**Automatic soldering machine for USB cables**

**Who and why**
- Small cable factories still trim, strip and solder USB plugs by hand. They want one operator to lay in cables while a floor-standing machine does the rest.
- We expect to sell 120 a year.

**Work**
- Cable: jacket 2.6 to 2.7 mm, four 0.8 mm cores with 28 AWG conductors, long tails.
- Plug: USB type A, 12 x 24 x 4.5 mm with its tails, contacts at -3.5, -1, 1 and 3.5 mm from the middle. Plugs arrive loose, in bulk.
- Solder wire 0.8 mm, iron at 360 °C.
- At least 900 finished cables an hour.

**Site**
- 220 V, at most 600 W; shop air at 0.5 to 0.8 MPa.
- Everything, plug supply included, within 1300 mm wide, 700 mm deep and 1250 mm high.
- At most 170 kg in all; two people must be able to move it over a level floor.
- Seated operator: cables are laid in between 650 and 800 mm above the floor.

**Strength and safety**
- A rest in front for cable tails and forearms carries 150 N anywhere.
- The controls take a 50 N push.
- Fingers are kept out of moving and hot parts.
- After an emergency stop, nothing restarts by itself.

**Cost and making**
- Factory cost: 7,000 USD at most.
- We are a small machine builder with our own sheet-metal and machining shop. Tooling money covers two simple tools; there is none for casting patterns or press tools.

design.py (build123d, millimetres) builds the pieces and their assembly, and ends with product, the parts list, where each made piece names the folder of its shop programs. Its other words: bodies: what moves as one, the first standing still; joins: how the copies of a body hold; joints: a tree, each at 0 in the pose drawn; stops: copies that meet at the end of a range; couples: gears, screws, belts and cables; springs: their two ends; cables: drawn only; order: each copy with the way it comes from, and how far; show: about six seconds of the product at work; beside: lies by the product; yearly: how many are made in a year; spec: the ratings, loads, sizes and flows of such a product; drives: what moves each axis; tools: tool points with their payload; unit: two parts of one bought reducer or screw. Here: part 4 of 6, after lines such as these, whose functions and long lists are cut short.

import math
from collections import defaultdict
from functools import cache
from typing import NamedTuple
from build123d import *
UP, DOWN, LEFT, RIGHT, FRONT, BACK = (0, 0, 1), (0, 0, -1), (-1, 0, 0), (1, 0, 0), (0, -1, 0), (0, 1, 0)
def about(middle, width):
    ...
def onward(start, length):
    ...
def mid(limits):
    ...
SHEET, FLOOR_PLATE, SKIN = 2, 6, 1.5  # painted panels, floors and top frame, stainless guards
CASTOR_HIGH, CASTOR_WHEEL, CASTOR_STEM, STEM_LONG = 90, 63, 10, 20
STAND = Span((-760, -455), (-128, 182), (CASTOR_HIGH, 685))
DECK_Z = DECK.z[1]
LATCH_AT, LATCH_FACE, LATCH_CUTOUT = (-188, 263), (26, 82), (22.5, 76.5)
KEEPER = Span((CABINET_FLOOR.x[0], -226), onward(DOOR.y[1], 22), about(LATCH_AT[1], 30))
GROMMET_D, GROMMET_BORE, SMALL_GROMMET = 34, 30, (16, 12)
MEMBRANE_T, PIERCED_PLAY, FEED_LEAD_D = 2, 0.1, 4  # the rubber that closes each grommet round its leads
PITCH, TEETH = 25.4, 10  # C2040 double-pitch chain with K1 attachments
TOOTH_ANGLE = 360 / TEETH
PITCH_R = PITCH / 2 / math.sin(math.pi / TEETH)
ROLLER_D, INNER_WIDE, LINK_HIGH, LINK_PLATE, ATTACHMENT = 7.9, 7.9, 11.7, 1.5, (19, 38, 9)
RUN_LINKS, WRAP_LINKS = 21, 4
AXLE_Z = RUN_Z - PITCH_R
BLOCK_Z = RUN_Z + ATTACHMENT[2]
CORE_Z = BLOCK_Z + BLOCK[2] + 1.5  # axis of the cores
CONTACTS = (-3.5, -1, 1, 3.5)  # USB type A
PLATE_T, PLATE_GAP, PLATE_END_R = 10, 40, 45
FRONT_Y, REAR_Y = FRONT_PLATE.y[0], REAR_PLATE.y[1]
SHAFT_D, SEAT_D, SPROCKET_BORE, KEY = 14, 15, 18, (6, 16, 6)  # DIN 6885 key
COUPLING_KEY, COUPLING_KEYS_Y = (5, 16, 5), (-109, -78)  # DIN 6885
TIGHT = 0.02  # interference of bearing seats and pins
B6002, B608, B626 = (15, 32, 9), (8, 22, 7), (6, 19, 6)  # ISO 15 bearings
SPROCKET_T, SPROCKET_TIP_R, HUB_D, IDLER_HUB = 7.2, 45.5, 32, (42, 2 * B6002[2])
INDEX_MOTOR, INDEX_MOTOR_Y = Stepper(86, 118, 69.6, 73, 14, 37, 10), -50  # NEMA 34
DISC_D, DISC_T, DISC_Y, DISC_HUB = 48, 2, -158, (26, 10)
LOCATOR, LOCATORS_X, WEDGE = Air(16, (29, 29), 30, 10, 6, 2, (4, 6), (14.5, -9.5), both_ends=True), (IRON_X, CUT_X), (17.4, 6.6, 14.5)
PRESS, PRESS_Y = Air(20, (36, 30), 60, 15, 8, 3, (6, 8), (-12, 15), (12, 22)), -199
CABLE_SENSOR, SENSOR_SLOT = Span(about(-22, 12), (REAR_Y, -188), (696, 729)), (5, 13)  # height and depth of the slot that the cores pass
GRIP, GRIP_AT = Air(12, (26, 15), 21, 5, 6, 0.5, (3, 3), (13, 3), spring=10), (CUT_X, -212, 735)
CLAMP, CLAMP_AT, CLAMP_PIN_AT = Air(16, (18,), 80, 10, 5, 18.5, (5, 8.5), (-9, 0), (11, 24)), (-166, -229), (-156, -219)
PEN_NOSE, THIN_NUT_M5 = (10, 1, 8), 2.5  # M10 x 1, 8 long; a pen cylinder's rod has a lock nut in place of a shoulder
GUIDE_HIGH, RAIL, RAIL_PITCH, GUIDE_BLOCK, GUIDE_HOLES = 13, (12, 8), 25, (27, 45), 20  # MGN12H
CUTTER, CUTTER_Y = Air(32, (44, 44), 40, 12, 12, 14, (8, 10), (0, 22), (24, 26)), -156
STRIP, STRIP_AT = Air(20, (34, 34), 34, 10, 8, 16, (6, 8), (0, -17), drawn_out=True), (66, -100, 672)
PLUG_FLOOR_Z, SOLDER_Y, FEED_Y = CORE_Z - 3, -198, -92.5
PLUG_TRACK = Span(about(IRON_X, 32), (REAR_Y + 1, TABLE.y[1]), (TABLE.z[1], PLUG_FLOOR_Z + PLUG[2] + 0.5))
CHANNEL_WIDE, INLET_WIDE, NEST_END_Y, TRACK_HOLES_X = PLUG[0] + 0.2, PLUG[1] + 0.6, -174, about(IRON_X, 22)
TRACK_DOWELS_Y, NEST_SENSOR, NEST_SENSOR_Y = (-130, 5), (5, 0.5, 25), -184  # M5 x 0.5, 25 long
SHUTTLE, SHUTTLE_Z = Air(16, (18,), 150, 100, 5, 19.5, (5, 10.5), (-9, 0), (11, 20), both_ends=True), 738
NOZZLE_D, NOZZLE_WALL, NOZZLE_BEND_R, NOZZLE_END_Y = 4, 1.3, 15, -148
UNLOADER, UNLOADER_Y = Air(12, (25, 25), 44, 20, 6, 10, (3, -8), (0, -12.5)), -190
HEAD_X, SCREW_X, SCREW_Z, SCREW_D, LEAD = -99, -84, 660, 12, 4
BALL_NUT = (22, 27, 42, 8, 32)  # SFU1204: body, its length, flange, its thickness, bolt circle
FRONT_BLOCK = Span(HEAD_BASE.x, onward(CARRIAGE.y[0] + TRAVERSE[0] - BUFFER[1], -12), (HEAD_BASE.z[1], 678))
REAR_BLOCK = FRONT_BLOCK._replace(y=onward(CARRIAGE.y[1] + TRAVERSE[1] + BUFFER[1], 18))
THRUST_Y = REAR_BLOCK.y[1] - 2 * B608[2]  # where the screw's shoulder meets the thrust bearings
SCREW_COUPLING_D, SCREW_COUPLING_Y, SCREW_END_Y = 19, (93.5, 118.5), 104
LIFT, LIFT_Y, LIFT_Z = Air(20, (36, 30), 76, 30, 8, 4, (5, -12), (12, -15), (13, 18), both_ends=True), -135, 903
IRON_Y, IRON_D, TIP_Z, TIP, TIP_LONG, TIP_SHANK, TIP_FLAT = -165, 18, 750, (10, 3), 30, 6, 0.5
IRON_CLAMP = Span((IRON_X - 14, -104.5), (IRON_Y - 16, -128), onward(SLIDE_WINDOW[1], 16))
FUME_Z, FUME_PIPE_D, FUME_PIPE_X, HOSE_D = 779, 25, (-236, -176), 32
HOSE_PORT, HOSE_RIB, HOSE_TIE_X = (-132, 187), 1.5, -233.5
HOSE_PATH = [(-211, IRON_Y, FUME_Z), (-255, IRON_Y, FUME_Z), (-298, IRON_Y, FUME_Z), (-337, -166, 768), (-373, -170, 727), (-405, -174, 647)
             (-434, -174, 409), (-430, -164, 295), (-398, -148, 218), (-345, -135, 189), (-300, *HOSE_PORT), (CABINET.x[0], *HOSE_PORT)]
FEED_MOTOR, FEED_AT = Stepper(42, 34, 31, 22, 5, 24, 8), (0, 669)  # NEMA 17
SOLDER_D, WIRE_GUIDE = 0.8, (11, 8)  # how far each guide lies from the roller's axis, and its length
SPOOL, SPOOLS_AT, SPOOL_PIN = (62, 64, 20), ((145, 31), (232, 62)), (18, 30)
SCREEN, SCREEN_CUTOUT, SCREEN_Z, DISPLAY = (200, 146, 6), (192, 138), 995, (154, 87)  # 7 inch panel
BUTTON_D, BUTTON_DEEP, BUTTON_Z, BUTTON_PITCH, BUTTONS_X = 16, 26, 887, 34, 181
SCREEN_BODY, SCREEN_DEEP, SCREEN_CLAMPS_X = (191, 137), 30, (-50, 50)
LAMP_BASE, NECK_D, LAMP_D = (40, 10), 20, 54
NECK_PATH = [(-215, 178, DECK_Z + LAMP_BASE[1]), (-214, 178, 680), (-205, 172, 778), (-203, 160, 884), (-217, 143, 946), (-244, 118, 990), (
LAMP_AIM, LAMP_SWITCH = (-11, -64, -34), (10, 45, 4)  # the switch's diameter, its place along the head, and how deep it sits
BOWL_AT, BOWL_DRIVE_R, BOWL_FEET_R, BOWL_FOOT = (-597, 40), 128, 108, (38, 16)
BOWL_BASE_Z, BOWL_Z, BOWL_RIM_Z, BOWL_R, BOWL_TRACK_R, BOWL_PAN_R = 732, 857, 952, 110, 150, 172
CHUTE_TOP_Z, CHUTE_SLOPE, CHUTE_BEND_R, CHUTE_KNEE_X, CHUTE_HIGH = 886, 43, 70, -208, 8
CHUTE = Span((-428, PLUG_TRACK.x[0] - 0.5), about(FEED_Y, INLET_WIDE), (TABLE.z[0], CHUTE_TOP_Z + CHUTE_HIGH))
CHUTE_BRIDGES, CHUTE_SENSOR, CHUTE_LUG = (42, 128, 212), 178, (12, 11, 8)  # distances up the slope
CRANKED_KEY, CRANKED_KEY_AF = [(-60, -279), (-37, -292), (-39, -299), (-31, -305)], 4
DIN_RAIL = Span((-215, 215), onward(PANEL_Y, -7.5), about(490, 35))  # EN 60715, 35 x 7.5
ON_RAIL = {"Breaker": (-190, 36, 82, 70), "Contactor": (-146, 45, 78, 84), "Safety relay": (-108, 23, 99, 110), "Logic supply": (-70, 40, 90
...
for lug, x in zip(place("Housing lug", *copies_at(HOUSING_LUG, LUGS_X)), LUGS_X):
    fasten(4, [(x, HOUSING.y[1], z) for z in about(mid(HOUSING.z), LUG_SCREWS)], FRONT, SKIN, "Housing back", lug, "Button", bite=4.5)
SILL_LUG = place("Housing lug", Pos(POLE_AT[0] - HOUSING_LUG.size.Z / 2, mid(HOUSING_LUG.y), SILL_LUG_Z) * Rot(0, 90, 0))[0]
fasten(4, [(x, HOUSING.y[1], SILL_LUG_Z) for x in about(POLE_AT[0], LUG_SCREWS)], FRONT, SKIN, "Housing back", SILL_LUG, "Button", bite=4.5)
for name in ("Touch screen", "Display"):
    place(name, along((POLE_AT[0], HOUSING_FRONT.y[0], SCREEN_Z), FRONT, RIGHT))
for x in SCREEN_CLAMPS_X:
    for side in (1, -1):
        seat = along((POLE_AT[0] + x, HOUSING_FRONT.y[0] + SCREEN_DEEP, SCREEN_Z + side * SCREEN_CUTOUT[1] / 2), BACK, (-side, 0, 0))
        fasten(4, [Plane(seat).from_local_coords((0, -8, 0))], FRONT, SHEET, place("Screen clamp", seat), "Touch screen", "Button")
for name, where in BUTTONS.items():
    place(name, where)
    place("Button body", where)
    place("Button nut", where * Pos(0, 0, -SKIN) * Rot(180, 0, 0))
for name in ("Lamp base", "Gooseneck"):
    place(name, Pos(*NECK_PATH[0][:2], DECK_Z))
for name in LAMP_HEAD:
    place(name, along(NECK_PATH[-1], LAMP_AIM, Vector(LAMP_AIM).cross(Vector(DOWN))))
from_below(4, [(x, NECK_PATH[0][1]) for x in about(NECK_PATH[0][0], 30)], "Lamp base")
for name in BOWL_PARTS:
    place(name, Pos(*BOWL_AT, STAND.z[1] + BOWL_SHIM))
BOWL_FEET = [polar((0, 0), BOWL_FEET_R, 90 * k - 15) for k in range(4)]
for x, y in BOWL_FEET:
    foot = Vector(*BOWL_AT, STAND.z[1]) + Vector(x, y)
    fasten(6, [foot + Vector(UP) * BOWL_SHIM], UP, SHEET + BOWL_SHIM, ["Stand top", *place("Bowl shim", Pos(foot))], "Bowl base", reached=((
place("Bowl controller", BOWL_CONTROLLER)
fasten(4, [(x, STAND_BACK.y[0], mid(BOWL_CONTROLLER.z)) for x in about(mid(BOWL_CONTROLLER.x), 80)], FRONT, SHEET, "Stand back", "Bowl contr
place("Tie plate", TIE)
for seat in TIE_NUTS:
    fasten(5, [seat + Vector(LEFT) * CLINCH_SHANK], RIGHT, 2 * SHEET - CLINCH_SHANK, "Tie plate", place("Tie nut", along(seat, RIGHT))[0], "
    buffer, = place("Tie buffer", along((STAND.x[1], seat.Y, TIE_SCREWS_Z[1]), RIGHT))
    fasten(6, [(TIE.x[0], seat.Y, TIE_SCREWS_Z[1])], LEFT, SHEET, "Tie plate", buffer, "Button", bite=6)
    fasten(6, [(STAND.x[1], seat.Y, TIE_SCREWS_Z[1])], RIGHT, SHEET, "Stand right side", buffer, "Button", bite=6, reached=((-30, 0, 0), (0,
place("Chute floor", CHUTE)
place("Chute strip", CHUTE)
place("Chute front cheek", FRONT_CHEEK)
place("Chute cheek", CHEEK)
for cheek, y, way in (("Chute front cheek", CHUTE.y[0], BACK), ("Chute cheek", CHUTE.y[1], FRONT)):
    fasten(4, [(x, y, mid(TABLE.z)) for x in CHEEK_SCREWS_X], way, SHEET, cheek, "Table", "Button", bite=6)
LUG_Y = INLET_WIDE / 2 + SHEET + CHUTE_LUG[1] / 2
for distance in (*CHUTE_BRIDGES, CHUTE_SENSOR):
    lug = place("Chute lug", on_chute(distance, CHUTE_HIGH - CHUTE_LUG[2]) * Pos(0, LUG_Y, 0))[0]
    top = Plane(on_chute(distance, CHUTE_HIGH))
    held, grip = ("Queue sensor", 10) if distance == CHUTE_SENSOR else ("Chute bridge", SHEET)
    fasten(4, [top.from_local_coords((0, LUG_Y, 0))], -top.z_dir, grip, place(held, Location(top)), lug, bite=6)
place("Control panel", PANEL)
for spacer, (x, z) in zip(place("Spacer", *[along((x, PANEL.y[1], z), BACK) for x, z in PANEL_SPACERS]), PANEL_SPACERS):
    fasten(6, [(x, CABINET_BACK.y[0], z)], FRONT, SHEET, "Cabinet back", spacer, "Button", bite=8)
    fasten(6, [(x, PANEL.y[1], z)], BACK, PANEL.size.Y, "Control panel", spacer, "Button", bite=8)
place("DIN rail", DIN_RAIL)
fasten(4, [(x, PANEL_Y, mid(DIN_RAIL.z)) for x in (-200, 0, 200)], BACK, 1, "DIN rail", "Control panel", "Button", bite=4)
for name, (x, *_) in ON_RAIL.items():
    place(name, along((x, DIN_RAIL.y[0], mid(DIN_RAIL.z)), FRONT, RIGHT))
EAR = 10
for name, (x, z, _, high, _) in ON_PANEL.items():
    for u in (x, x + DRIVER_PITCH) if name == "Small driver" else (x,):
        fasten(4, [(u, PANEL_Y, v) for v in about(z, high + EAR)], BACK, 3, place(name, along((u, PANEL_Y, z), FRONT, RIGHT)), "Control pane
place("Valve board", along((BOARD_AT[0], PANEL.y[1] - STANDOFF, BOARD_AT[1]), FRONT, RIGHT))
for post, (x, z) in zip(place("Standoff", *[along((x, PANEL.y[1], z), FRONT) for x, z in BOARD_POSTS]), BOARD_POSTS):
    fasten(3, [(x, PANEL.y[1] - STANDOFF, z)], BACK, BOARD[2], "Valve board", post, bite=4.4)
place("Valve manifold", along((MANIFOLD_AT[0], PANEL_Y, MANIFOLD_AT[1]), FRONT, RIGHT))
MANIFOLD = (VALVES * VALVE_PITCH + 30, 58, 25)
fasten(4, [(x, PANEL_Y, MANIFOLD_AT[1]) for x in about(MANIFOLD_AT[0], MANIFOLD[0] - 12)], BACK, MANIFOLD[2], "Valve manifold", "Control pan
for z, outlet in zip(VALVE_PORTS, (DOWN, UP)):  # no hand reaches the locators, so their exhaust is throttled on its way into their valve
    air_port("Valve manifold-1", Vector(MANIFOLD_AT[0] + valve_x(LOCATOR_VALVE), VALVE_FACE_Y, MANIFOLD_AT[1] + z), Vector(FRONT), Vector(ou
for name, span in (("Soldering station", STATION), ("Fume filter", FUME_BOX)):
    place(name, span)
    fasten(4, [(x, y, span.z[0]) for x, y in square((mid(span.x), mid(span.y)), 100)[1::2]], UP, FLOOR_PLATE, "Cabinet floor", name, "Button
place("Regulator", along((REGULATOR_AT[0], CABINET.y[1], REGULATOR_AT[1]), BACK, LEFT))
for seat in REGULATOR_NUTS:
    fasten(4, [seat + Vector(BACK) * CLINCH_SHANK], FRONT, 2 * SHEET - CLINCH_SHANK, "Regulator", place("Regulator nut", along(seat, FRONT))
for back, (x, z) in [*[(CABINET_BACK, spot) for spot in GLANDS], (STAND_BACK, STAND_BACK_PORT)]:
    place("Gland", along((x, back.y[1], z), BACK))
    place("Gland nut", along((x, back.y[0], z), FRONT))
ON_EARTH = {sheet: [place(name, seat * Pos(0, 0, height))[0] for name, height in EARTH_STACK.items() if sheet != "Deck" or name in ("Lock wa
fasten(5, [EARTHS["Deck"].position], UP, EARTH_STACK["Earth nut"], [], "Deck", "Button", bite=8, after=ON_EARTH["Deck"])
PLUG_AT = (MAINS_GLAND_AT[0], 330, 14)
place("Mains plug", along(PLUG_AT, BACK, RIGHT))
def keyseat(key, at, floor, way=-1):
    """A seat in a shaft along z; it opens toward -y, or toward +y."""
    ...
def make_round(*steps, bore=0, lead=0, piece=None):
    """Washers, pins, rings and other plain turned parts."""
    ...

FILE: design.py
def make_motor(name, motor):
    """The shaft points along +z from the face at z = 0."""
    notch = motor.frame - motor.bolts + 2
    with BuildPart() as case:
        with BuildSketch():
            RectangleRounded(motor.frame, motor.frame, 4)
        extrude(amount=-motor.flange)
        with BuildSketch(Plane.XY.offset(-motor.flange)):
            RectangleRounded(motor.frame, motor.frame, 4)
            if motor.frame > 50:
                with GridLocations(motor.frame, motor.frame, 2, 2):
                    Rectangle(2 * notch - 6, 2 * notch - 6, mode=Mode.SUBTRACT)
        extrude(amount=motor.flange - motor.long)
        if motor.frame > 50:  # grooves of the lamination stack, and the seam of the rear cap
            with Locations((0, 0, -motor.long / 2)), PolarLocations(motor.frame / 2, 4), GridLocations(0, 0.38 * motor.frame, 1, 2):
                Box(2, 3, motor.long - 44, mode=Mode.SUBTRACT)
            with Locations((0, 0, 20 - motor.long)), PolarLocations(motor.frame / 2, 4):
                Box(1.6, motor.frame, 1, mode=Mode.SUBTRACT)
        turn(stepped((motor.pilot, 0, 1.6)))
        turn(stepped((motor.shaft + 0.1, 4 - motor.long, -12), (motor.shaft + 0.1, -12, 2)), mode=Mode.SUBTRACT)
        turn(stepped((0.52 * motor.frame, 12 - motor.long, -12)), mode=Mode.SUBTRACT)
        screw_holes(case, f"{name} motor")
    return case.part

def make_rotor(motor):
    with BuildPart() as rotor:
        turn(stepped((motor.shaft, 4.1 - motor.long, 12.1 - motor.long), (0.52 * motor.frame - 0.4, 12.1 - motor.long, -12.1), (motor.shaft, -12.1, motor.shaft_long)))
        if motor is INDEX_MOTOR:
            keyseat(COUPLING_KEY, INDEX_MOTOR_Y - COUPLING_KEYS_Y[1], motor.shaft / 2 - COUPLING_KEY_DEEP, 1)
        if motor is FEED_MOTOR:
            with Locations((0, motor.shaft / 2 - 0.5, 6)):
                Box(motor.shaft, 1, motor.shaft_long, align=(Align.CENTER, Align.MIN, Align.MIN), mode=Mode.SUBTRACT)
    return rotor.part


def make_coupling(d, limits, bore):
    long = limits[1] - limits[0]
    with BuildPart() as coupling:
        turn(stepped((d, 0, 0.4 * long), (d - 3, 0.4 * long, 0.6 * long), (d, 0.6 * long, long), bore=bore, lead=0.8))
        if bore == SHAFT_D:
            Box(COUPLING_KEY[0], bore / 2 + 2.3, long, align=(Align.CENTER, Align.MAX, Align.MIN), mode=Mode.SUBTRACT)
    return coupling.part


def rail_profile(play):
    half = RAIL[0] / 2 + play
    side = [(half, 0), (half, 4 + play), (half - 1, 4.5 + play), (half - 1, 5.5 - play), (half, 6 - play), (half, RAIL[1] + play)]
    return side + [(-y, z) for y, z in side[::-1]]


def make_rail(name, length):
    with BuildPart() as rail:
        with BuildSketch(Plane.YZ):
            outline(rail_profile(0))
        extrude(amount=length / 2, both=True)
        screw_holes(rail, f"{name} rail")
    return rail.part


def make_guide_block(name):
    with BuildPart() as rider:
        with BuildSketch(Plane.YZ):
            window(about(0, GUIDE_BLOCK[0]), (3, GUIDE_HIGH))
            outline(rail_profile(0.03), Mode.SUBTRACT)
        extrude(amount=GUIDE_BLOCK[1] / 2, both=True)
        screw_holes(rider, f"{name} block")
    return rider.part


def make_nylon_nut(d, across, high, overall):
    with BuildPart() as nut:
        hexagon(across, 0, high)
        turn([(0, high), (0.94 * across, high), (0.8 * across, overall), (0, overall)])  # the crown that holds the nylon ring
        turn(stepped((d, 0, overall)), mode=Mode.SUBTRACT)
    return nut.part


def make_ball_screw():
    return make_round((B608[0], FRONT_BLOCK.y[1] - B608[2] - 1, FRONT_BLOCK.y[1]), (SCREW_D, FRONT_BLOCK.y[1], THRUST_Y), (B608[0], THRUST_Y, SCREW_END_Y), lead=0.5)


def make_ball_nut():
    body, long, flange, thick, _ = BALL_NUT
    with BuildPart() as nut:
        turn(stepped((body, -long, 0), (flange, 0, thick), bore=SCREW_D + 0.1))
        Box(flange, 30, 2 * long, mode=Mode.INTERSECT)
        screw_holes(nut, "Ball nut")
    return nut.part


def sprocket_teeth():
    seat, flank = ROLLER_D / 2 + 0.2, math.radians(25)
    with BuildSketch() as gap:
        Circle(seat)
        root, out = Vector(-seat * math.sin(flank), seat * math.cos(flank)), Vector(math.cos(flank), math.sin(flank)) * 12
        outline([(root.X, root.Y), (root.X, -root.Y), (root.X + out.X, -root.Y - out.Y), (root.X + out.X, root.Y + out.Y)])
    with BuildSketch() as teeth:
        Circle(SPROCKET_TIP_R)
        with PolarLocations(PITCH_R, TEETH, start_angle=90 + TOOTH_ANGLE / 2):
            add(gap.sketch, mode=Mode.SUBTRACT)
    extrude(teeth.sketch, amount=SPROCKET_T / 2, both=True)


def make_drive_sprocket():
    with BuildPart() as sprocket:
        sprocket_teeth()
        turn(stepped((HUB_D, 0, PLATE_GAP / 2 - 2)))
        turn(stepped((SPROCKET_BORE, -PLATE_GAP, PLATE_GAP)), mode=Mode.SUBTRACT)
        Box(KEY[0], SPROCKET_BORE / 2 + 2.8, 2 * PLATE_GAP, align=(Align.CENTER, Align.MAX, Align.CENTER), mode=Mode.SUBTRACT)
        screw_holes(sprocket, "Drive sprocket")
    return sprocket.part


def make_idler_sprocket():
    with BuildPart() as sprocket:
        sprocket_teeth()
        turn(stepped((IDLER_HUB[0], *about(0, IDLER_HUB[1]))))
        turn(stepped((B6002[1] - TIGHT, *about(0, IDLER_HUB[1]))), mode=Mode.SUBTRACT)
    return sprocket.part


def make_key(size=KEY):
    with BuildPart() as key:
        with BuildSketch():
            SlotOverall(size[1], size[0], rotation=90)
        extrude(amount=size[2])
    return key.part


@cache
def chain_link(outer):
    """Two plates with their K1 attachments, each with a clinch nut underneath."""
    long, wide, high = ATTACHMENT
    start = INNER_WIDE / 2 + outer * (LINK_PLATE + 0.15)
    with BuildPart() as link:
        with BuildSketch(Plane.XZ.offset(start)):
            SlotCenterToCenter(PITCH, LINK_HIGH)
            window(about(0, long), (0, high))
        extrude(amount=LINK_PLATE)
        with Locations((0, -start, high)):
            Box(long, wide / 2 - start, LINK_PLATE, align=(Align.CENTER, Align.MAX, Align.MAX))
        with Locations((0, -PITCH / 2, high)):
            Cylinder(3.15, 2 * LINK_PLATE, align=(Align.CENTER, Align.CENTER, Align.MAX))
            Hole(1.5, 2 * LINK_PLATE)
        mirror(about=Plane.XZ)
    return link.part


def make_chain(copy):
    links, home = CHAIN_LENGTHS[copy], place_of(copy).inverse()
    pin, roller = revolved(stepped((4, *about(0, INNER_WIDE + 4 * LINK_PLATE + 2)))), revolved(stepped((ROLLER_D, *about(0, INNER_WIDE))))
    rear, ahead = (along((x, 0, 0), BACK) for x in about(0, PITCH))
    with BuildPart() as chain:
        add([home * link_place(k) * chain_link(k % 2) for k in links] + [home * link_place(k) * rear * part for k in links[1:] for part in (pin, roller)])
        if len(links) == RUN_LINKS:  # a straight run also has the rollers at its two ends
            outer = links[0] % 2
            half, reach = INNER_WIDE / 2 - 0.1, INNER_WIDE / 2 + LINK_PLATE + 1
            end = revolved(stepped((4, -reach, -half), (ROLLER_D, -half, half), (4, half, reach))) if outer else roller
            add([home * link_place(links[0]) * rear * end, home * link_place(links[-1]) * ahead * end])
        else:
            add(home * link_place(links[-1]) * ahead * pin, mode=Mode.SUBTRACT)
    return chain.part


CASTOR_TRAIL = 16


def make_castor_fork():
    axle_z = CASTOR_WHEEL / 2 - CASTOR_HIGH
    with BuildPart() as fork:
        with BuildSketch(Plane.XZ):
            outline([(-20, -12), (22, -12), (CASTOR_TRAIL + 10, axle_z - 9, 7), (CASTOR_TRAIL - 10, axle_z - 9, 7)])
        extrude(amount=16, both=True)
        with Locations((0, 0, -16)):
            Box(100, 27, 100, align=(Align.CENTER, Align.CENTER, Align.MAX), mode=Mode.SUBTRACT)
        turn(stepped((46, -12, -4), (30, -4, 0), (CASTOR_STEM, 0, STEM_LONG)))
        with Locations((20, 0, -16)):  # brake pedal
            Box(26, 24, 3, align=(Align.MIN, Align.CENTER, Align.MIN))
        turn(stepped((8, -18, 18)), along((CASTOR_TRAIL, 0, axle_z), BACK))
    return fork.part


def make_castor_wheel():
    with BuildPart() as wheel:
        turn(stepped((CASTOR_WHEEL, -13, 13), bore=8, lead=4), along((CASTOR_TRAIL, 0, CASTOR_WHEEL / 2 - CASTOR_HIGH), BACK))
    return wheel.part


def make_latch():
    with BuildPart() as latch:
        with BuildSketch():
            RectangleRounded(*LATCH_FACE, 2)
        extrude(amount=-3)
        with BuildSketch():
            RectangleRounded(LATCH_CUTOUT[0] - 0.5, LATCH_CUTOUT[1] - 0.5, 1)
        extrude(amount=LATCH_DEEP - 0.1)
        with BuildSketch(Plane.XY.offset(-3)):
            RectangleRounded(LATCH_FACE[0] - 8, LATCH_FACE[1] - 10, 2)
        extrude(amount=5, mode=Mode.SUBTRACT)
        turn(stepped((8.1, 0, LATCH_DEEP)), mode=Mode.SUBTRACT)
    return latch.part


def make_latch_spindle():
    with BuildPart() as spindle:
        turn(stepped((14, -2, 1.9), (8, 1.9, LATCH_DEEP)))
        with Locations((0, 0, LATCH_DEEP)):
            Box(5.5, 5.5, CAM_T, align=(Align.CENTER, Align.CENTER, Align.MIN))
        screw_holes(spindle, "Latch spindle")
    return spindle.part


def make_latch_cam():
    reach = LATCH_AT[0] - KEEPER.x[1] + 8
    with BuildPart() as cam:
        with BuildSketch(Plane.XY.offset(LATCH_DEEP)):
            window((-reach, 8), (-8, 8), 6)
            Rectangle(5.5, 5.5, mode=Mode.SUBTRACT)
        extrude(amount=CAM_T)
    return cam.part


def make_index_sensor():
    with BuildPart() as sensor:
        with BuildSketch():
            window(about(0, SENSOR_FOOT[0]), (-7, SENSOR_FOOT[1]), 2)
        extrude(amount=3)
        Box(7, 14, AXLE_Z - DECK_Z - DISC_D / 2 + 6, align=(Align.CENTER, Align.CENTER, Align.MIN))
        with Locations((0, 0, AXLE_Z - DECK_Z - DISC_D / 2 - 2)):
            Box(7, 5, 10, align=(Align.CENTER, Align.CENTER, Align.MIN), mode=Mode.SUBTRACT)
        screw_holes(sensor, "Index sensor")
    return sensor.part


def make_cable_sensor():  # the cores break its beam on their way to the iron
    with BuildPart() as sensor:
        slab(CABLE_SENSOR)
        mill_away(CABLE_SENSOR, y=onward(REAR_Y, SENSOR_SLOT[1]), z=about(CORE_Z, SENSOR_SLOT[0]))
        mill_away(CABLE_SENSOR, y=onward(REAR_Y, 1), z=(BLOCK_Z - 1, CABLE_SENSOR.z[1]))  # the combs' screws pass here
        screw_holes(sensor, "Cable sensor")
    return sensor.part


def make_queue_sensor():
    with BuildPart() as sensor:
        with BuildSketch(Plane.YZ):
            outline([(-44, -8), (-18, -8), (-18, 0), (LUG_Y + 6, 0), (LUG_Y + 6, 10), (-44, 10)])
        extrude(amount=7, both=True)
        turn(stepped((7, 10, 30)), Pos(0, 8, 0))
        screw_holes(sensor, "Queue sensor")
    return sensor.part


def make_stop_lever():
    with BuildPart() as lever:
        with BuildSketch(Plane.XZ):
            outline([(6, 4), (44, 8, 2), (44, 14, 2), (6, 11)])
        extrude(amount=5, both=True)
        turn(stepped((14, 0, 12)), mode=Mode.SUBTRACT)
    return lever.part


TIP_HEAD, TIP_BLADE, TIP_GROOVE = 10, 11, 1  # lengths of the head and of its flats; width and depth of the grooves


def make_tip():  # its four tinned teeth come down on the solder wire that lies across the joints
    with BuildPart() as tip:
        turn(stepped((TIP[0], 0, TIP_HEAD), (TIP_SHANK, TIP_HEAD, TIP_LONG)))
        for side in (-1, 1):
            with Locations((0, side * (TIP[1] + TIP[0]) / 2, 0)):
                Box(TIP[0], TIP[0], 2 * TIP_BLADE, mode=Mode.SUBTRACT)
        for a, b in zip(CONTACTS, CONTACTS[1:]):  # solder doesn't wet the grooves, and parts at them
            with Locations(((a + b) / 2, 0, 0)):
                Box(TIP_GROOVE, TIP[0], 2 * TIP_GROOVE, mode=Mode.SUBTRACT)
        with Locations((TIP_FLAT - TIP_SHANK / 2, 0, TIP_SCREW_Z - 4)):  # the set screw bears on this flat and squares the teeth to the row
            Box(1, TIP_SHANK, TIP_LONG, align=(Align.MAX, Align.CENTER, Align.MIN), mode=Mode.SUBTRACT)
    return tip.part


IRON_NUT_Z, IRON_TOP_Z, TIP_OUT = 824, 1004, TIP_HEAD + 2


def make_iron_handle():
    rows = [(0, IRON_NUT_Z), (16, IRON_NUT_Z), (19, 830), (19, 846), (IRON_D, 848), (IRON_D, 872), (20, 876), (20, 900), (15, 908), (14, 960), (9, 990), (7, IRON_TOP_Z), (0, IRON_TOP_Z)]
    with BuildPart() as handle:
        turn([(min(d, IRON_D) if z < 872 else d, z - TIP_Z) for d, z in rows])
    return handle.part


def make_iron_barrel():
    with BuildPart() as barrel:
        turn(stepped((BARREL_D, TIP_OUT, 52), (COLLAR_D, 52, IRON_NUT_Z - TIP_Z)))
        turn(stepped((COLLAR_D, *about(TIP_SCREW_Z, 8))))
        turn(stepped((TIP_SHANK + 0.05, 0, TIP_LONG)), mode=Mode.SUBTRACT)
        screw_holes(barrel, "Iron barrel")
    return barrel.part


def corrugated(path, d, rib, pitch, ends, bore=0):
    """A ribbed tube along path; ends are its directions there."""
    line = Edge.make_spline([Vector(p) for p in path], [Vector(e).normalized() for e in ends])
    count, side, stations = 2 * round(line.length / pitch), Vector(0, 1, 0), []
    for k in range(count + 1):
        ahead = line.tangent_at(k / count)
        side = (side - ahead * side.dot(ahead)).normalized()
        stations.append(Plane(line.position_at(k / count), side, ahead))
    rings = [Wire.make_circle(d / 2 - rib * (k % 2), plane) for k, plane in enumerate(stations)]
    if not bore:
        return Solid.make_loft(rings, ruled=True)
    lining = [Wire.make_circle(bore / 2, plane) for plane in stations[::4] + stations[-1:] * bool(count % 4)]
    walls = [face for wires in (rings, lining) for face in Solid.make_loft(wires, ruled=True).faces() if face.geom_type != GeomType.PLANE]
    return Solid(Shell(walls + [Face(rings[k], [lining[k]]) for k in (0, -1)])).fix()


def make_fume_hose():
    with BuildPart() as hose:
        add(corrugated([Vector(p) - Vector(HOSE_PATH[0]) for p in HOSE_PATH], HOSE_D, HOSE_RIB, 9, (LEFT, RIGHT), 0.945 * FUME_PIPE_D), clean=False)
    return hose.part


JET_BODY, JET_THREAD = 14, 12


def make_air_jet():  # a push-in socket for 4 mm tube, an M5 thread and a spout
    with BuildPart() as jet:
        turn(stepped((9, -JET_BODY, 0), (5, 0, JET_THREAD), (3, JET_THREAD, 28), bore=1))
        turn(stepped((4, -JET_BODY, -3)), mode=Mode.SUBTRACT)
    return jet.part


def make_tube_union():
    d, grip, long = UNION
    with BuildPart() as union:
        turn(stepped((d, 0, long), bore=1.2, lead=0.5))
        turn(stepped((NOZZLE_D - 0.1, 0, grip)), mode=Mode.SUBTRACT)  # its collet and seal grip the nozzle
    return union.part


def make_tube_end():  # it ends flush with its guide, in a cone that leads the wire in
    long = WIRE_GUIDE[1]
    with BuildPart() as end:
        turn([(2.4, -long), (3, -long), (3, 0), (5, 0), (5, 3), (1.2, 3), (1.2, 2 - long)])
    return end.part


def make_hose_tie():  # drawn tight in a groove of the hose, over the pipe
    groove = HOSE_D - 2 * HOSE_RIB
    with BuildPart() as tie:
        turn(stepped((groove + 2.4, *about(0, 3.6)), bore=groove + 0.2))
        with Locations((groove / 2 + 3, 0, 0)):
            Box(4, 6, 5)
    return tie.part


def make_cranked_key():
    with BuildPart() as key:
        with BuildLine(Plane.XY.offset(CRANKED_KEY_AF / 2)) as line:
            FilletPolyline([(x - CRANKED_KEY[0][0], y - CRANKED_KEY[0][1]) for x, y in CRANKED_KEY], radius=3)
        path = line.wire()
        with BuildSketch(Plane(path @ 0, (path % 0).cross(Vector(UP)), path % 0)):
            RegularPolygon(CRANKED_KEY_AF / 2, 6, major_radius=False)
        sweep(path=path)
    return key.part


def make_membrane(grommet):
    with BuildPart() as membrane:
        with BuildSketch():
            Circle(GROMMET_BORE / 2)
            for at, d in PIERCED[grommet]:
                with Locations(at):
                    Circle((d + PIERCED_PLAY) / 2, mode=Mode.SUBTRACT)
        extrude(amount=MEMBRANE_T)
    return membrane.part


def make_gooseneck():
    with BuildPart() as neck:
        add(corrugated([Vector(p) - Vector(*NECK_PATH[0][:2], DECK_Z) for p in NECK_PATH], NECK_D, 1, 7, (UP, LAMP_AIM)), clean=False)
    return neck.part


LAMP_LENGTHS = (10, 52, 72)  # where the cap, the finned body and the bezel end


def make_lamp_body():
    with BuildPart() as body:
        with BuildSketch(Plane.XY.offset(LAMP_LENGTHS[0])):
            Circle(LAMP_D / 2)
            with PolarLocations(LAMP_D / 2, 30):
                Rectangle(6, 2.6, mode=Mode.SUBTRACT)
        extrude(amount=LAMP_LENGTHS[1] - LAMP_LENGTHS[0])
        add(make_lamp_switch(), mode=Mode.SUBTRACT)
    return body.part


def make_lamp_switch():
    d, ahead, sunk = LAMP_SWITCH
    with BuildPart() as switch:
        turn(stepped((d, -sunk, 1), (d - 3, 1, 5)), along((LAMP_D / 2, 0, ahead), RIGHT))
    return switch.part


def make_spool():
    flange, high, bore = SPOOL
    return make_round((flange, 0, 2), (bore + 4, 2, high - 2), (flange, high - 2, high), bore=bore)


def make_coil(d):
    return make_round((d, 2, SPOOL[1] - 2), bore=SPOOL[2] + 4)


DISPLAY_Y = -4


def make_touch_screen():
    with BuildPart() as screen:
        with BuildSketch():
            RectangleRounded(*SCREEN[:2], 5)
        extrude(amount=SCREEN[2], taper=20)
        with BuildSketch():
            RectangleRounded(*SCREEN_BODY, 1)
        extrude(amount=-SCREEN_DEEP)
        with Locations((0, DISPLAY_Y, SCREEN[2])):
            Box(*DISPLAY, 4, mode=Mode.SUBTRACT)
        screw_holes(screen, "Touch screen")
    return screen.part


def make_screen_clamp():  # its leg presses the housing's front against the bezel
    with BuildPart() as clamp:
        with BuildSketch(Plane.YZ):
            folded([(-14, 0), (1.5, 0, 1), (1.5, SKIN - SCREEN_DEEP)], SHEET)
        extrude(amount=7, both=True)
        screw_holes(clamp, "Screen clamp")
    return clamp.part


def make_display():
    with BuildPart() as display:
        with Locations((0, DISPLAY_Y, SCREEN[2] - 1.25)):
            Box(*DISPLAY, 1.5)
    return display.part


BUTTON_STEM = 10


def make_button_body():
    with BuildPart() as body:
        turn(stepped((14, -BUTTON_DEEP, -12), (BUTTON_D, -12, 0), (19, 0, 6)))
        turn(stepped((BUTTON_STEM, 0, 6)), mode=Mode.SUBTRACT)
    return body.part


def make_button(d=16, high=5):
    with BuildPart() as cap:
        turn([(0, 0), (BUTTON_STEM, 0), (BUTTON_STEM, 6), (min(d, 16), 6), (min(d, 16), 6 + high - 5), (d, 6 + high - 4.9), (d, 5 + high), (d - 3, 6 + high), (0, 6 + high)])
    return cap.part


def bowl_z(z):
    return z - STAND.z[1]


ARMATURE_Z, COIL_TOP_Z = BOWL_Z - 16, BOWL_Z - 17


def make_bowl_base():
    with BuildPart() as base:
        turn(stepped((2 * BOWL_DRIVE_R, BOWL_FOOT[1], bowl_z(BOWL_BASE_Z)), bore=16, lead=4))
        for x, y in BOWL_FEET:
            turn(stepped((BOWL_FOOT[0], 0, BOWL_FOOT[1] + 1)), Pos(x, y, 0))
        screw_holes(base, "Bowl base")
    return base.part


def make_bowl_coil():
    with BuildPart() as coil:
        with Locations((0, 0, bowl_z(BOWL_BASE_Z))):
            Box(96, 44, COIL_TOP_Z - BOWL_BASE_Z, align=(Align.CENTER, Align.CENTER, Align.MIN))
        with Locations((0, 0, bowl_z(BOWL_BASE_Z + 70))):
            Box(66, 80, 56)
    return coil.part


def make_bowl_springs():  # three leaning spring packs under the armature plate
    low, high = bowl_z(BOWL_BASE_Z), bowl_z(ARMATURE_Z)
    with BuildPart() as springs:
        turn(stepped((2 * BOWL_R - 8, high, bowl_z(BOWL_Z))))
        for k in range(3):
            with BuildSketch(Plane.XZ.rotated((0, 0, 120 * k)).offset(70)):
                outline([(12, low), (22, low), (-12, high + 1), (-22, high + 1)])
            extrude(amount=30)
    return springs.part


COVER_SEAM, COVER_CATCHES_Z = -84, (752, 834)


def make_bowl_cover():
    outside = 2 * BOWL_DRIVE_R - 14
    with BuildPart() as cover:
        turn([(outside - 3, bowl_z(BOWL_BASE_Z)), (outside + 2, bowl_z(BOWL_BASE_Z)), (outside + 2, bowl_z(BOWL_BASE_Z + 12)), (outside, bowl_z(BOWL_BASE_Z + 12)),
              (outside, bowl_z(BOWL_Z - 6)), (outside - 3, bowl_z(BOWL_Z - 6))])
        with Locations(Rot(0, 0, COVER_SEAM) * Pos(outside / 2, 0, bowl_z(mid((BOWL_BASE_Z, BOWL_Z))))):  # its seam
            Box(10, 4, BOWL_Z - BOWL_BASE_Z - 44, mode=Mode.SUBTRACT)
        for z in COVER_CATCHES_Z:  # toggle catches across the seam
            add(sector([(outside / 2 - 0.5, z - 6), (outside / 2 + 2, z - 6), (outside / 2 + 2, z + 6), (outside / 2 - 0.5, z + 6)], COVER_SEAM - 8, COVER_SEAM + 14))
            add(sector([(outside / 2, z - 4), (outside / 2 + 6, z - 4), (outside / 2 + 6, z + 4), (outside / 2, z + 4)], COVER_SEAM - 5, COVER_SEAM + 3))
    return cover.part


def spiral(section, start, end, low, high):
    """A section of (radius, height) carried round the bowl from angle start to end while it rises from low to high."""
    count = math.ceil((end - start) / 15)
    turns = [(start + (end - start) * k / count, bowl_z(low + (high - low) * k / count)) for k in range(count + 1)]
    return Solid.make_loft([Wire.make_polygon([(*polar((0, 0), r, angle), z + up) for r, up in section]) for angle, z in turns])


def sector(section, start, end):
    return Solid.revolve(Face(Wire.make_polygon([(*polar((0, 0), r, start), bowl_z(z)) for r, z in section])), end - start, Axis.Z)


PAN_ANGLES, PAN_Z, OUTLET_R = (15, 150), 900, BOWL_AT[1] - FEED_Y


def make_bowl():
    wall = BOWL_R - SHEET
    with BuildPart() as bowl:
        turn([(0, bowl_z(BOWL_Z)), (2 * BOWL_R, bowl_z(BOWL_Z)), (2 * BOWL_R, bowl_z(BOWL_RIM_Z - SHEET)), (2 * wall, bowl_z(BOWL_RIM_Z - SHEET)), (2 * wall, bowl_z(BOWL_Z + 3)), (0, bowl_z(BOWL_Z + 18))])
        add(spiral([(wall - 16, 0), (wall + 1, 0), (wall + 1, 2), (wall - 16, 2)], -300, 180, BOWL_Z + 7, BOWL_RIM_Z - 5))
        add(sector([(wall + 1, PAN_Z), (BOWL_PAN_R, PAN_Z), (BOWL_PAN_R, BOWL_RIM_Z + 3), (BOWL_PAN_R - SHEET, BOWL_RIM_Z + 3), (BOWL_PAN_R - SHEET, PAN_Z + SHEET), (wall + 1, PAN_Z + SHEET)], *PAN_ANGLES))
        add(sector([(wall + 1, PAN_Z), (BOWL_PAN_R, PAN_Z), (BOWL_PAN_R, BOWL_RIM_Z + 3), (BOWL_TRACK_R + 2, BOWL_RIM_Z + 3), (BOWL_TRACK_R + 2, BOWL_RIM_Z - 6), (wall + 1, BOWL_RIM_Z - 6)], PAN_ANGLES[0] - 1, PAN_ANGLES[0]))
        add(sector([(wall + 1, BOWL_RIM_Z - 34), (BOWL_TRACK_R, BOWL_RIM_Z - 12), (BOWL_TRACK_R, BOWL_RIM_Z - SHEET), (wall + 1, BOWL_RIM_Z - SHEET)], -150, PAN_ANGLES[0] - 4))
        with BuildSketch(Plane.XY.offset(bowl_z(CHUTE_TOP_Z - SHEET - 5))):  # strut under the outlet
            outline([(70, -82), (128, -OUTLET_R - 18), (138, -OUTLET_R - 18), (138, -OUTLET_R - 10), (78, -76)])
        extrude(amount=5)
    return bowl.part


def make_bowl_track():
    """The flat that sorts the plugs, the ramp that leads them round and down, and the straight outlet."""
    near, far = about(OUTLET_R, INLET_WIDE)
    channel = [(near - SHEET, -SHEET), (far + SHEET, -SHEET), (far + SHEET, CHUTE_HIGH), (far, CHUTE_HIGH), (far, 0), (near, 0), (near, CHUTE_HIGH), (near - SHEET, CHUTE_HIGH)]
    with BuildPart() as track:
        add(sector([(BOWL_R - 18, BOWL_RIM_Z - SHEET), (BOWL_TRACK_R, BOWL_RIM_Z - SHEET), (BOWL_TRACK_R, BOWL_RIM_Z), (BOWL_R - 18, BOWL_RIM_Z)], -180, PAN_ANGLES[0]))
        add(spiral(channel, PAN_ANGLES[0] - 1, 271, BOWL_RIM_Z + 1, CHUTE_TOP_Z + 0.5))
        with BuildSketch(Plane.YZ):
            outline([(-r - math.copysign(0.2, OUTLET_R - r) * (abs(r - OUTLET_R) < 13), bowl_z(CHUTE_TOP_Z) + up) for r, up in channel])
            window(about(-OUTLET_R, 8), onward(bowl_z(CHUTE_TOP_Z + CHUTE_HIGH), -SHEET))
        extrude(amount=CHUTE.x[0] - BOWL_AT[0] - 1.5)
        for x in (20, 134):
            with Locations((x, -OUTLET_R, bowl_z(CHUTE_TOP_Z + CHUTE_HIGH))):
                Box(12, INLET_WIDE + 3, SHEET, align=(Align.CENTER, Align.CENTER, Align.MIN))
        with Locations((134, LUG_Y - 1 - OUTLET_R, bowl_z(CHUTE_TOP_Z + CHUTE_HIGH) + SHEET)):  # the lug and screw of its last bridge
            Box(*CHUTE_LUG, align=(Align.CENTER, Align.CENTER, Align.MAX))
            Cylinder(CAP_HEAD[4] / 2, 4, align=(Align.CENTER, Align.CENTER, Align.MIN))
    return track.part


def make_din_rail():
    (face, panel), middle = DIN_RAIL.y, mid(DIN_RAIL.z)
    half = [(face, 17.5), (face, 12.5), (panel - 1, 12.5), (panel - 1, -12.5), (face, -12.5), (face, -17.5), (face + 1, -17.5), (face + 1, -13.5), (panel, -13.5), (panel, 13.5), (face + 1, 13.5), (face + 1, 17.5)]
    with BuildPart() as rail:
        with BuildSketch(face_of(DIN_RAIL, "x")):
            outline([(y, middle + z) for y, z in half])
        extrude(amount=DIN_RAIL.size.X)
        screw_holes(rail, "DIN rail")
    return rail.part


SHOULDER = 12  # terminals sit on a step this high, above and below a unit's front


def make_rail_unit(name):
    _, wide, high, deep = ON_RAIL[name]
    side = [(0, 0), (17.5, 0), (17.5, -1), (16.9, -1), (17.8, -4), (high / 2, -4), (high / 2, deep - 20), (high / 2 - SHOULDER, deep - 20), (high / 2 - SHOULDER, deep), (0, deep)]
    with BuildPart() as unit:
        with BuildSketch(Plane.YZ):
            outline(side[1:-1] + [(-y, z) for y, z in side[-2:0:-1]])
        extrude(amount=wide / 2, both=True)
    return unit.part


def make_panel_unit(name):
    *_, wide, high, deep = ON_PANEL[name]
    with BuildPart() as unit:
        Box(wide, high + 2 * EAR, 3, align=(Align.CENTER, Align.CENTER, Align.MIN))
        Box(wide, high, deep, align=(Align.CENTER, Align.CENTER, Align.MIN))
        if "driver" in name:  # cooling fins and the plug-in terminal strip
            with Locations((wide / 2, 0, deep / 2)), GridLocations(0, 0, 1, 1), Locations([(0, 0, z) for z in range(-24, 25, 8)]):
                Box(14, high, 4, mode=Mode.SUBTRACT)
            with Locations((-6, 0, deep)):
                Box(12, 0.8 * high, 10, align=(Align.CENTER, Align.CENTER, Align.MIN))
        if name in ("Dump valve", "Reducer"):  # the silencer, or the knob
            turn(stepped((0.7 * wide, deep, deep + 20), lead=1), Pos(0, -high / 4, 0))
        screw_holes(unit, name)
    return unit.part


def make_valve_manifold():
    with BuildPart() as manifold:
        Box(*MANIFOLD, align=(Align.CENTER, Align.CENTER, Align.MIN))
        for k in range(VALVES):
            with Locations((valve_x(k), 0, MANIFOLD[2])):
                Box(*VALVE, align=(Align.CENTER, Align.CENTER, Align.MIN))
            with Locations((valve_x(k), VALVE[1] / 2, MANIFOLD[2] + 2)):
                Box(VALVE[0] - 1, 36, 23, align=(Align.CENTER, Align.MIN, Align.MIN))
            if k != LOCATOR_VALVE:
                for y in VALVE_PORTS:
                    turn(stepped((10, 0, 12)), Pos(valve_x(k), y, MANIFOLD[2] + VALVE[2]))
        screw_holes(manifold, "Valve manifold")
    return manifold.part


def make_case(span, piece):
    """The case of a bought appliance."""
    with BuildPart() as case:
        slab(span, 6)
        if piece == "Fume filter":
            turn(stepped((FUME_PIPE_D, 0, 25), bore=FUME_PIPE_D - 3), along(Vector(span.x[0], *HOSE_PORT) - span.origin, LEFT))
        else:
            turn(stepped((24, 0, 10), lead=1), along((0, -span.size.Y / 2, 0.4 * span.size.Z), FRONT))
        screw_holes(case, piece)
    return case.part


def make_regulator():
    with BuildPart() as regulator:
        with Locations((0, 20, 0)):
            Box(70, 40, SHEET, align=(Align.CENTER, Align.CENTER, Align.MIN))
        Box(40, 36, 44, align=(Align.CENTER, Align.CENTER, Align.MIN))
        turn(stepped((32, -84, -18), (30, 18, 56), lead=4)[:5] + [(0, -18)], along((0, 0, 24), BACK))
        turn(stepped((28, 18, 58), lead=2), along((0, 0, 24), BACK))
        turn(stepped((14, -44, 34)), along((0, 0, 24), RIGHT))
        turn(stepped((38, 44, 60)))
        screw_holes(regulator, "Regulator")
    return regulator.part


def make_gland():
    with BuildPart() as gland:
        turn(stepped((16, -8, 0), (15.2, 0, 7), (21, 7, 25)))
        hexagon(19, 0, 3.5)
        turn(stepped((8.5, -8, 25)), mode=Mode.SUBTRACT)
    return gland.part


def make_mains_plug():
    with BuildPart() as plug:
        with BuildSketch(Plane.XY.offset(18)):
            RectangleRounded(36, 2 * PLUG_AT[2], 8)
        extrude(amount=22)
        turn(stepped((13, 0, 18)))
        with Locations([(x, y, 49) for x, y in ((-7, 4), (7, 4), (0, -6))]):
            Box(1.5, 6, 18)
    return plug.part


def make_earth_lug():
    with BuildPart() as lug:
        with BuildSketch():
            window((-16, 5), (-5, 5), 4)
            Circle(2.65, mode=Mode.SUBTRACT)
        extrude(amount=1)
    return lug.part


# ================================================================ parts list
ALUMINIUM, STAINLESS, MILD, COLD_ROLLED, C45, TOOL_STEEL = "aluminium 6061-T6", "stainless steel 304", "mild steel S235", "steel DC01", "steel C45", "tool steel O1"
CREAM, BLACK, GREEN, DARK = "#cfcab0 paint", "black plastic", "#14543a paint", "blackened steel"
MADE = {
    (COLD_ROLLED, CREAM): ["Left side", "Right side", "Cabinet back", "Door rail", "Door", "Keeper", "Stand left side", "Stand right side", "Stand back", "Stand rail", "Stand shelf", "Stand top", "Tie plate"],
    (MILD, CREAM): ["Cabinet floor", "Top frame", "Stand floor"],
    (MILD, "zinc steel"): ["Control panel"],
    (ALUMINIUM, "aluminium"): [
        "Deck", "Front plate", "Rear plate", "Spacer", "Conveyor foot", "Motor bracket", "Index disc", "Idler sleeve", "Shelf bracket", "Guard spacer", "Tray post", "Bridge post", "Bridge", "Bar hanger",
        "Clamp bracket", "Strip base", "Strip carriage", "Strip wall", "Strip cap", "Strip bracket", "Ram", "Stop post", "Table", "Table leg", "Shuttle bracket", "Dross cup", "Unloader seat", "Head base",
        "Nozzle holder", "Front block", "Rear block", "Motor plate", "Carriage", "Column", "Head plate", "Head slide", "Iron clamp", "Fume ring", "Feeder bracket", "Pinch lever", "Spool pin"],
    (ALUMINIUM, "#25272a paint"): ["Fume post"],
    (STAINLESS, "stainless steel"): [
        "Comb", "Return guide", "Left guard", "Left rim", "Right guard", "Right hood", "Right cheek", "Tray", "Tray rod", "Stop rod", "Scrap tray", "Track cover", "Unloader fork", "Blade shim", "Solder nozzle",
        "Fume pipe", "Pole", "Pole flange", "Housing band", "Housing front", "Housing back", "Housing lug", "Chute floor", "Chute strip", "Chute cheek", "Chute lug", "Chute bridge",
        "Chute front cheek", "Return cover", "Scrap tray end", "Dross lid", "Ejector", "Bowl shim"],
    (MILD, DARK): ["Guide bar", "Bearing cap"],
    (C45, DARK): ["Drive shaft", "Idler axle", "Locator wedge", "Anvil", "Clamp finger", "Lower jaw", "Pusher", "Feed roller", "Grip pad"],
    (TOOL_STEEL, "steel"): ["Blade", "Plug track"],
    ("acetal (POM)", "white plastic"): ["Chain track", "Press pad"],
    ("PA6-GF30", "#1f66b0 plastic"): ["Fixture", "Spacer block"],
    ("phenolic laminate", "#a8432a plastic"): ["Shelf"],
    ("spring steel", "steel"): ["Float spring", "Lever spring"],
    ("FR4", "green plastic"): ["Valve board"],
}
PIECES = {name: {"folder": name.lower().replace(" ", "_"), "material": material, "finish": finish} for (material, finish), names in MADE.items() for name in names}

for name, span in (("Iron clamp", IRON_CLAMP.z), ("Rear block", REAR_BLOCK.y), ("Plug track", (PLUG_TRACK.z[0], PLUG_FLOOR_Z))):
    PIECES[name]["threads"] = [fine for fine in tapped_threads(name, span[1] - span[0]) if fine["pitch"] != THREAD_PITCH[fine["d"]]]


def buy(name, parts, threads=None, wall=math.inf):
    """A bought unit: its parts as piece: (finish, grams), and the threads that these bring along."""
    for piece, (finish, grams) in parts.items():
        own = tapped_threads(piece, wall) + (threads or {}).get(piece, [])
        PIECES[piece] = {"bought": name, "finish": finish, "grams": grams, **({"threads": own} if own else {})}

for screw, (head, d, length) in SCREWS.items():
    PIECES[screw] = {"bought": f"{STANDARDS[head]}{d}x{length}"}
for name, standard in {"Castor nut": "ISO7040 M10", "Bearing nut": "ISO7040 M8", "Lock nut": "ISO4035 M8x1", "Jack nut": "ISO4035 M5", "Rod nut": "ISO4035 M5",
                       "Float nut": "ISO4032 M5", "Button nut": "ISO4035 M16x1", "Gland nut": "ISO4035 M16x1.5", "Door washer": "NYLON M5",
                       "Guide pin": "ISO2338 6x36", "Dowel": "ISO2338 4x16", "Gland": "GLAND M16", "Standoff": "STANDOFF M3x10", "Pivot nut": "CLINCH M5", "Regulator nut": "CLINCH M4", "Tie nut": "CLINCH M5",
                       "Earth stud": "STUD M5x12", "Earth nut": "ISO4032 M5", "Stop nut": "ISO4035 M5", "Sensor nut": "ISO4035 M5x0.5"}.items():
    PIECES[name] = {"bought": standard}
for name, number in {"Chain": 6002, "Screw": 608, "Pinch": 626}.items():
    for ring in ("outer", "inner"):
        PIECES[f"{name} bearing {ring} ring"] = {"bought": f"BEARING {number}"}
AIR = {"Locator": (LOCATOR, 55, 10), "Press": (PRESS, 160, 55), "Clamp": (CLAMP, 65, 38), "Cutter": (CUTTER, 190, 150), "Strip": (STRIP, 90, 22), "Shuttle": (SHUTTLE, 90, 58),
       "Unloader": (UNLOADER, 65, 12), "Lift": (LIFT, 190, 70), "Grip": (GRIP, 17, 6)}  # with the grams of barrel and rod
for name, (air, grams, rod_grams) in AIR.items():
    pen = len(air.section) == 1
    buy(f"{'pen' if pen else 'compact'} air cylinder {air.bore} x {air.stroke}{' with stroke adjuster' * bool(air.adjuster)}{', spring return' * bool(air.spring)}, 1 MPa, with reed switch 24 V",
        {f"{name} cylinder": ("stainless steel" if pen else "#a6a8ac paint", grams), f"{name} rod": ("steel", rod_grams), f"{name} switch": (BLACK, 0.4)},
        {f"{name} cylinder": [thread(PEN_NOSE[0], 0, -PEN_NOSE[2], PEN_NOSE[1])] * pen, f"{name} rod": [thread(air.thread[0], -air.out, -air.out - air.thread[1])] * (air.thread[1] > 0)})
PORT_THREAD = [thread(5, 0, -2.5)]
buy("meter-out flow control M5, 4 mm tube", {"Flow control": (BLACK, 3), "Needle": ("nickel", 5), "Brass needle": ("brass", 5)}, {"Needle": PORT_THREAD, "Brass needle": PORT_THREAD})
buy("meter-in flow control M5, 4 mm tube", {"Meter-in control": (BLACK, 3), "Meter-in needle": ("nickel", 5)}, {"Meter-in needle": PORT_THREAD})
buy("push-in elbow M5, 4 mm tube", {"Elbow": (BLACK, 4)}, {"Elbow": PORT_THREAD})
buy("stepper motor NEMA 34, 8.5 N m, 48 V 5 A", {"Index motor": ("#4a4c52 paint", 2700), "Index rotor": ("steel", 1100)})
buy("stepper motor NEMA 23, 2 N m, 48 V 3 A", {"Traverse motor": ("black paint", 760), "Traverse rotor": ("steel", 280)})
buy("stepper motor NEMA 17, 0.3 N m, 48 V 1.2 A", {"Feed motor": ("black paint", 170), "Feed rotor": ("steel", 32)})
for name, length in {"Stripper": SHORT_RAIL, "Traverse": LONG_RAIL, "Lift": LIFT_RAIL}.items():
    buy(f"linear guide MGN12H x {length}", {f"{name} rail": ("steel", round(0.65 * length)), f"{name} block": ("steel", 54)})
buy("ball screw SFU1204 with machined ends", {"Ball screw": ("steel", 125), "Ball nut": ("steel", 110)}, {"Ball screw": [thread(8, REAR_BLOCK.y[1] - 1, SCREW_COUPLING_Y[0])]})
buy("roller chain C2040, 50 links, K1 attachments with M3 clinch nuts", {"Top chain": ("steel", 410), "Return chain": ("steel", 400), "Wrap chain": ("steel", 77)}, wall=2 * LINK_PLATE)
buy("sprocket C2040, 10 teeth, bore 18 with keyway", {"Drive sprocket": (DARK, 330)})
buy("idler sprocket C2040, 10 teeth, bored for two 6002", {"Idler sprocket": (DARK, 290)})
buy("parallel key DIN 6885 A 6 x 6 x 16", {"Key": ("steel", 4)})
buy("parallel key DIN 6885 A 5 x 5 x 16", {"Coupling key": ("steel", 3)})
buy("toothed lock washer DIN 6798 A 5.3", {"Lock washer": ("zinc steel", 0.25)})
buy("clamp coupling 40 x 50, 14 to 14, with keyways", {"Index coupling": ("aluminium", 150)})
buy("clamp coupling 19 x 25, 8 to 8", {"Screw coupling": ("aluminium", 15)})
buy("swivel castor 63 with brake and M10 stem", {"Castor fork": ("zinc steel", 280), "Castor wheel": ("black rubber", 110)}, {"Castor fork": [thread(CASTOR_STEM, 0, STEM_LONG)]})
buy("keyed flush cam latch with detent and spring clip", {"Latch": ("#3c3e42 plastic", 60), "Latch spindle": ("zinc steel", 12)})
buy("latch cam 46 with square hole", {"Latch cam": ("zinc steel", 18)})
buy("push-in rubber grommet 16", {"Small grommet": ("black rubber", 1.4)})
buy("rubber grommet 16 for 2 mm sheet", {"Wall grommet": ("black rubber", 0.9)})
buy("panel clamp for the touch screen", {"Screen clamp": ("zinc steel", 9)})
buy("moulded mains plug 230 V 10 A", {"Mains plug": (BLACK, 35)})
buy("snap-in membrane cable entry 34, IP54", {"Grommet": (BLACK, 4), **{piece_of(copy): ("black rubber", 1.3) for copy in MEMBRANES.values()}})
buy("plain bush 6 x 8 x 8, PTFE lined", {"Guide bush": ("bronze", 1.3)})
buy("nylon cable tie, band 3.6 x 150", {"Hose tie": ("white plastic", 0.7)})
PIECES["Hose tie"] |= {"material": "PA6", "flexible": True}
buy("cranked hexagon key 4", {"Cranked key": ("steel", 4.5)})
buy("slotted photo sensor 24 V", {"Index sensor": (BLACK, 8)})
buy("inductive sensor M8 24 V, 4 mm on all metals", {"Home sensor": ("nickel", 15)}, {"Home sensor": [thread(8, 0, HOME_SENSOR_LONG, 1)]})
buy("flush inductive sensor M5 24 V, 1.5 mm", {"Nest sensor": ("nickel", 3)}, {"Nest sensor": [thread(NEST_SENSOR[0], 0, NEST_SENSOR[2], NEST_SENSOR[1])]})
buy("fork light barrier 24 V, slot 5", {"Cable sensor": (BLACK, 8)})
buy("photoelectric queue sensor 24 V", {"Queue sensor": ("#8d8f8c plastic", 20)})
buy("adjustable clamp lever M5", {"Stop lever": (BLACK, 12), "Stop lever stud": ("nickel", 14)}, {"Stop lever stud": [thread(5, 0, -LEVER_STUD)]})
buy("rubber buffer 10 x 15 with M4 stud", {"Buffer": ("black rubber", 3)}, {"Buffer": [thread(4, 0, -6)]})
buy("rubber buffer 25 x 25, tapped M6 at both ends", {"Tie buffer": ("black rubber", 20)})
buy("shock absorber M8 x 1", {"Shock absorber": ("nickel", 14)}, {"Shock absorber": [thread(8, 9, 44, 1)]})
buy("air jet nozzle M5, 1 mm orifice", {"Air jet": ("brass", 9)}, {"Air jet": [thread(5, 0, JET_THREAD)]})
buy("M3 end fitting for PTFE tube 3", {"Tube end": ("brass", 0.7)}, {"Tube end": [thread(3, 0, -WIRE_GUIDE[1])]})
buy("push-in reducing union for 4 and 3 mm tube", {"Tube union": (BLACK, 1.5)})
buy("shoulder screw 5 x 8.6, M4", {"Lever pivot": (DARK, 4)}, {"Lever pivot": [thread(4, 0, -6)]})
buy("soldering iron 36 V 150 W with thermocouple", {"Iron handle": (BLACK, 70), "Iron barrel": ("#4b4640 paint", 30)})
buy("soldering tip for USB A, four teeth, copper with 200 um of iron, tinned, 6 mm shank", {"Tip": ("nickel", 7)})
PIECES["Tip"]["material"] = "copper"
buy("corrugated fume hose 25 x 32", {"Fume hose": ("#75777b plastic", 240)})
PIECES["Fume hose"]["material"] = "TPE"
buy("spool of solder wire 0.8, in use", {"Spool": ("#e0d27a plastic", 20), "Solder coil": ("steel", 55)})
buy("spool of solder wire 0.8, spare", {"Spare spool": ("#d58ad0 plastic", 20), "Spare coil": ("steel", 360)})
buy("touch screen 7 inch 24 V", {"Touch screen": ("#24262b plastic", 480), "Display": ("#1c2b2b plastic", 50)})
buy("panel device 16 mm 24 V: push button, latching stop button or buzzer",
    {"Button body": (BLACK, 12), "Start button": ("#1f8a50 plastic", 1), "Halt button": ("#a32230 plastic", 1), "Reset button": ("#c9ae35 plastic", 1), "Step button": (BLACK, 1),
     "Stop button": ("#b8202a plastic", 3), "Buzzer": ("#d8283a plastic", 2)}, {"Button body": [thread(BUTTON_D, 0, -12, 1)]})
buy("gooseneck LED work lamp 24 V 5 W", {"Lamp base": (BLACK, 60), "Gooseneck": (BLACK, 380), "Lamp cap": ("aluminium", 30), "Lamp body": ("black paint", 110),
                                         "Lamp switch": ("#8e1c1c plastic", 1), "Lamp bezel": ("aluminium", 25), "Lamp lens": ("#d9cfc8 plastic", 15)})
buy("vibratory bowl feeder 300, 220 V 150 W, tooled for USB A plugs",
    {"Bowl base": ("#33363a paint", 12500), "Bowl coil": ("copper", 4200), "Bowl springs": ("steel", 5200), "Bowl cover": (CREAM, 1100), "Bowl": (GREEN, 3600), "Bowl track": ("stainless steel", 1000)})
buy("DIN rail 35 x 7.5", {"DIN rail": ("zinc steel", 150)})
buy("earth lug M5", {"Earth lug": ("brass", 1.4)})
for piece, (name, finish, grams) in {
        "Breaker": ("two-pole circuit breaker 230 V 6 A with 30 mA earth leakage trip", "white plastic", 220), "Contactor": ("three-pole contactor 9 A with mirror contact, coil 24 V", "grey plastic", 380),
        "Safety relay": ("two-channel safety relay 24 V with monitored manual reset and delayed contact", "yellow plastic", 190),
        "Logic supply": ("power supply 230 V to 24 V 2.5 A", "grey plastic", 330), "Motor supply": ("power supply 230 V to 48 V 5 A", "aluminium", 1000),
        "Bowl relay": ("slim relay 230 V 6 A, coil 24 V", "grey plastic", 35),
        "PLC": ("PLC 24 V, 24 inputs, 24 transistor outputs", "#d8d8d0 plastic", 600), "Terminals": ("terminal blocks with earth clamp", "grey plastic", 110),
        "Mains filter": ("mains filter 230 V 6 A", "zinc steel", 250), "Index driver": ("stepper driver 48 V 7.2 A", "black paint", 620), "Small driver": ("stepper driver 48 V 4.2 A", "black paint", 280),
        "Dump valve": ("soft-start and exhaust valve G1/4, 24 V 2.5 W", "aluminium", 280), "Reducer": ("miniature air regulator, set to 0.2 MPa", "#8d8f92 paint", 90),
        "Valve manifold": ("manifold of eight 5/2 valves and one 3/2 valve, 24 V 2.5 W, with two pressure zones and a pilot check block", "aluminium", 1750),
        "Soldering station": ("soldering station 230 V 150 W with thermostat and thermal fuse", "black paint", 3000),
        "Fume filter": ("fume filter with fan 230 V 25 W", "grey paint", 2200), "Regulator": ("filter regulator G1/4 with shut-off valve, gauge and pressure switch", "#8d8f92 paint", 450),
        "Bowl controller": ("bowl feeder controller 220 V 3 A", "black paint", 900)}.items():
    buy(name, {piece: (finish, grams)})

# ================================================================ what moves as one
def every(*pieces):
    return [f"{piece}-{k + 1}" for piece in pieces for k in range(len(PLACES[piece]))]


def some(*names):
    return [named(name) for name in names]


def with_screws(copies):
    """The copies, and the screws that are driven into them."""
    return copies + [screw for fixing in FIXINGS if fixing.parts[-1] in copies for screw in fixing.copies]


def fittings(*cylinders):
    return [part for cylinder in some(*cylinders) for parts, *_ in PORTS[cylinder] for part in parts]


def loaded(chain):
    return [chain, *(copy for k in CHAIN_LENGTHS[chain] for copy in ON_LINK[k])]


BODIES = {
    "frame": [],
    "door": some("Door", "Latch") + every("Pivot nut") + ON_EARTH["Door"],
    "latch": some("Latch spindle", "Latch cam"),
    "drive": some("Index rotor", "Index coupling", "Drive shaft", "Key", "Drive sprocket", "Index disc", "Chain bearing inner ring-1", "Chain bearing inner ring-2") + every("Coupling key") + loaded("Wrap chain-2"),
    "top run": loaded("Top chain-1"),
    "return run": loaded("Return chain-1"),
    "idler": some("Idler sprocket", "Chain bearing outer ring-3", "Chain bearing outer ring-4") + loaded("Wrap chain-1"),
    "iron locator": some("Locator rod-1", "Locator wedge-1"),
    "cutter locator": some("Locator rod-2", "Locator wedge-2"),
    "stripper": some("Strip rod", "Stripper block-1", "Strip carriage", "Strip wall", "Strip cap", "Lower jaw", "Stripper rail-2", "Cutter cylinder", "Cutter switch", *LOWER_BLADES, SHIMS[0]) + fittings("Cutter cylinder"),
    "ram": some("Cutter rod", "Ram", "Stripper block-2", *UPPER_BLADES, *SHIMS[1:]),
    "grip": some("Grip rod", "Grip pad"),
    "press": some("Press rod", "Press pad"),
    "shuttle": some("Shuttle rod", "Rod nut-2", "Pusher"),
    "clamp": some("Clamp rod", "Rod nut-1", "Clamp finger", "Guide pin"),
    "unloader": some("Unloader rod", "Unloader fork", "Ejector"),
    "screw": some("Traverse rotor", "Screw coupling", "Ball screw", "Bearing nut") + every("Screw bearing inner ring"),
    "head": some("Ball nut", "Carriage", "Column", "Head plate", "Lift rail", "Lift cylinder") + every("Traverse block", "Lift switch") + fittings("Lift cylinder"),
    "lift": some("Lift rod", "Float nut", "Float spring"),
    "iron": some("Lift block", "Head slide", "Iron clamp", "Iron handle", "Iron barrel", "Tip", "Shock absorber", "Lock nut-2"),
    "feed": some("Feed rotor", "Feed roller"),
    "lever": some("Pinch lever", "Pinch bearing inner ring"),
    "pinch": some("Pinch bearing outer ring"),
}
BODIES = {name: with_screws(copies) for name, copies in BODIES.items()}


# ================================================================ order of assembly
def put(copies, way=UP, travel=60, **more):
    return {"put": some(*([copies] if isinstance(copies, str) else copies)), "from": list(way), "travel": travel, **more}


def led(copies, *moves):
    """A step whose way has corners; the moves run from its place outward."""
    return {"put": some(*([copies] if isinstance(copies, str) else copies)), "path": [list(move) for move in moves]}


def sequence(*steps):
    """The steps, each followed by the screws that can then be driven."""
    done, present = [], set()
    for step in steps:
        for part in step if isinstance(step, list) else [step]:
            done.append(part)
            present |= contents(part)
        ready = defaultdict(list)
        for fixing in FIXINGS:
            if fixing.copies[0] not in present and present.issuperset([*fixing.parts, *fixing.after]):
                ready[tuple(round(v, 4) + 0 for v in -fixing.way), fixing.length + 2, fixing.reached].extend(fixing.copies)
        for (way, travel, reached), screws in ready.items():
            done.append(led(screws, Vector(way) * travel, *reached) if reached else put(screws, way, travel))
            present.update(screws)
    return done


def contents(step):
    return set(step.get("put", ())).union(*map(contents, step.get("steps", ())))


def group(name, way, travel, *steps):
    """A sub-assembly that is built aside, and its way in: a direction and a travel, or several moves."""
    way_in = {"from": list(way), "travel": travel} if travel else {"path": [list(move) for move in way]}
    return [{"group": name, "steps": sequence(*steps)}, {"put": ["@" + name], **way_in}]


def cylinder(name, way, travel, k=1):
    """A cylinder that has its fittings before it goes in."""
    copy = f"{name} cylinder-{k}"
    return group(f"{name.lower()} cylinder {k}", way, travel, put([copy, f"{name} rod-{k}", *SWITCHES[copy]]), *[put(parts, tuple(side), 8) for parts, side, *_ in PORTS[copy]])


def rings(name, k, way, travel=30):
    return put([f"{name} bearing outer ring-{k}", f"{name} bearing inner ring-{k}"], way, travel)
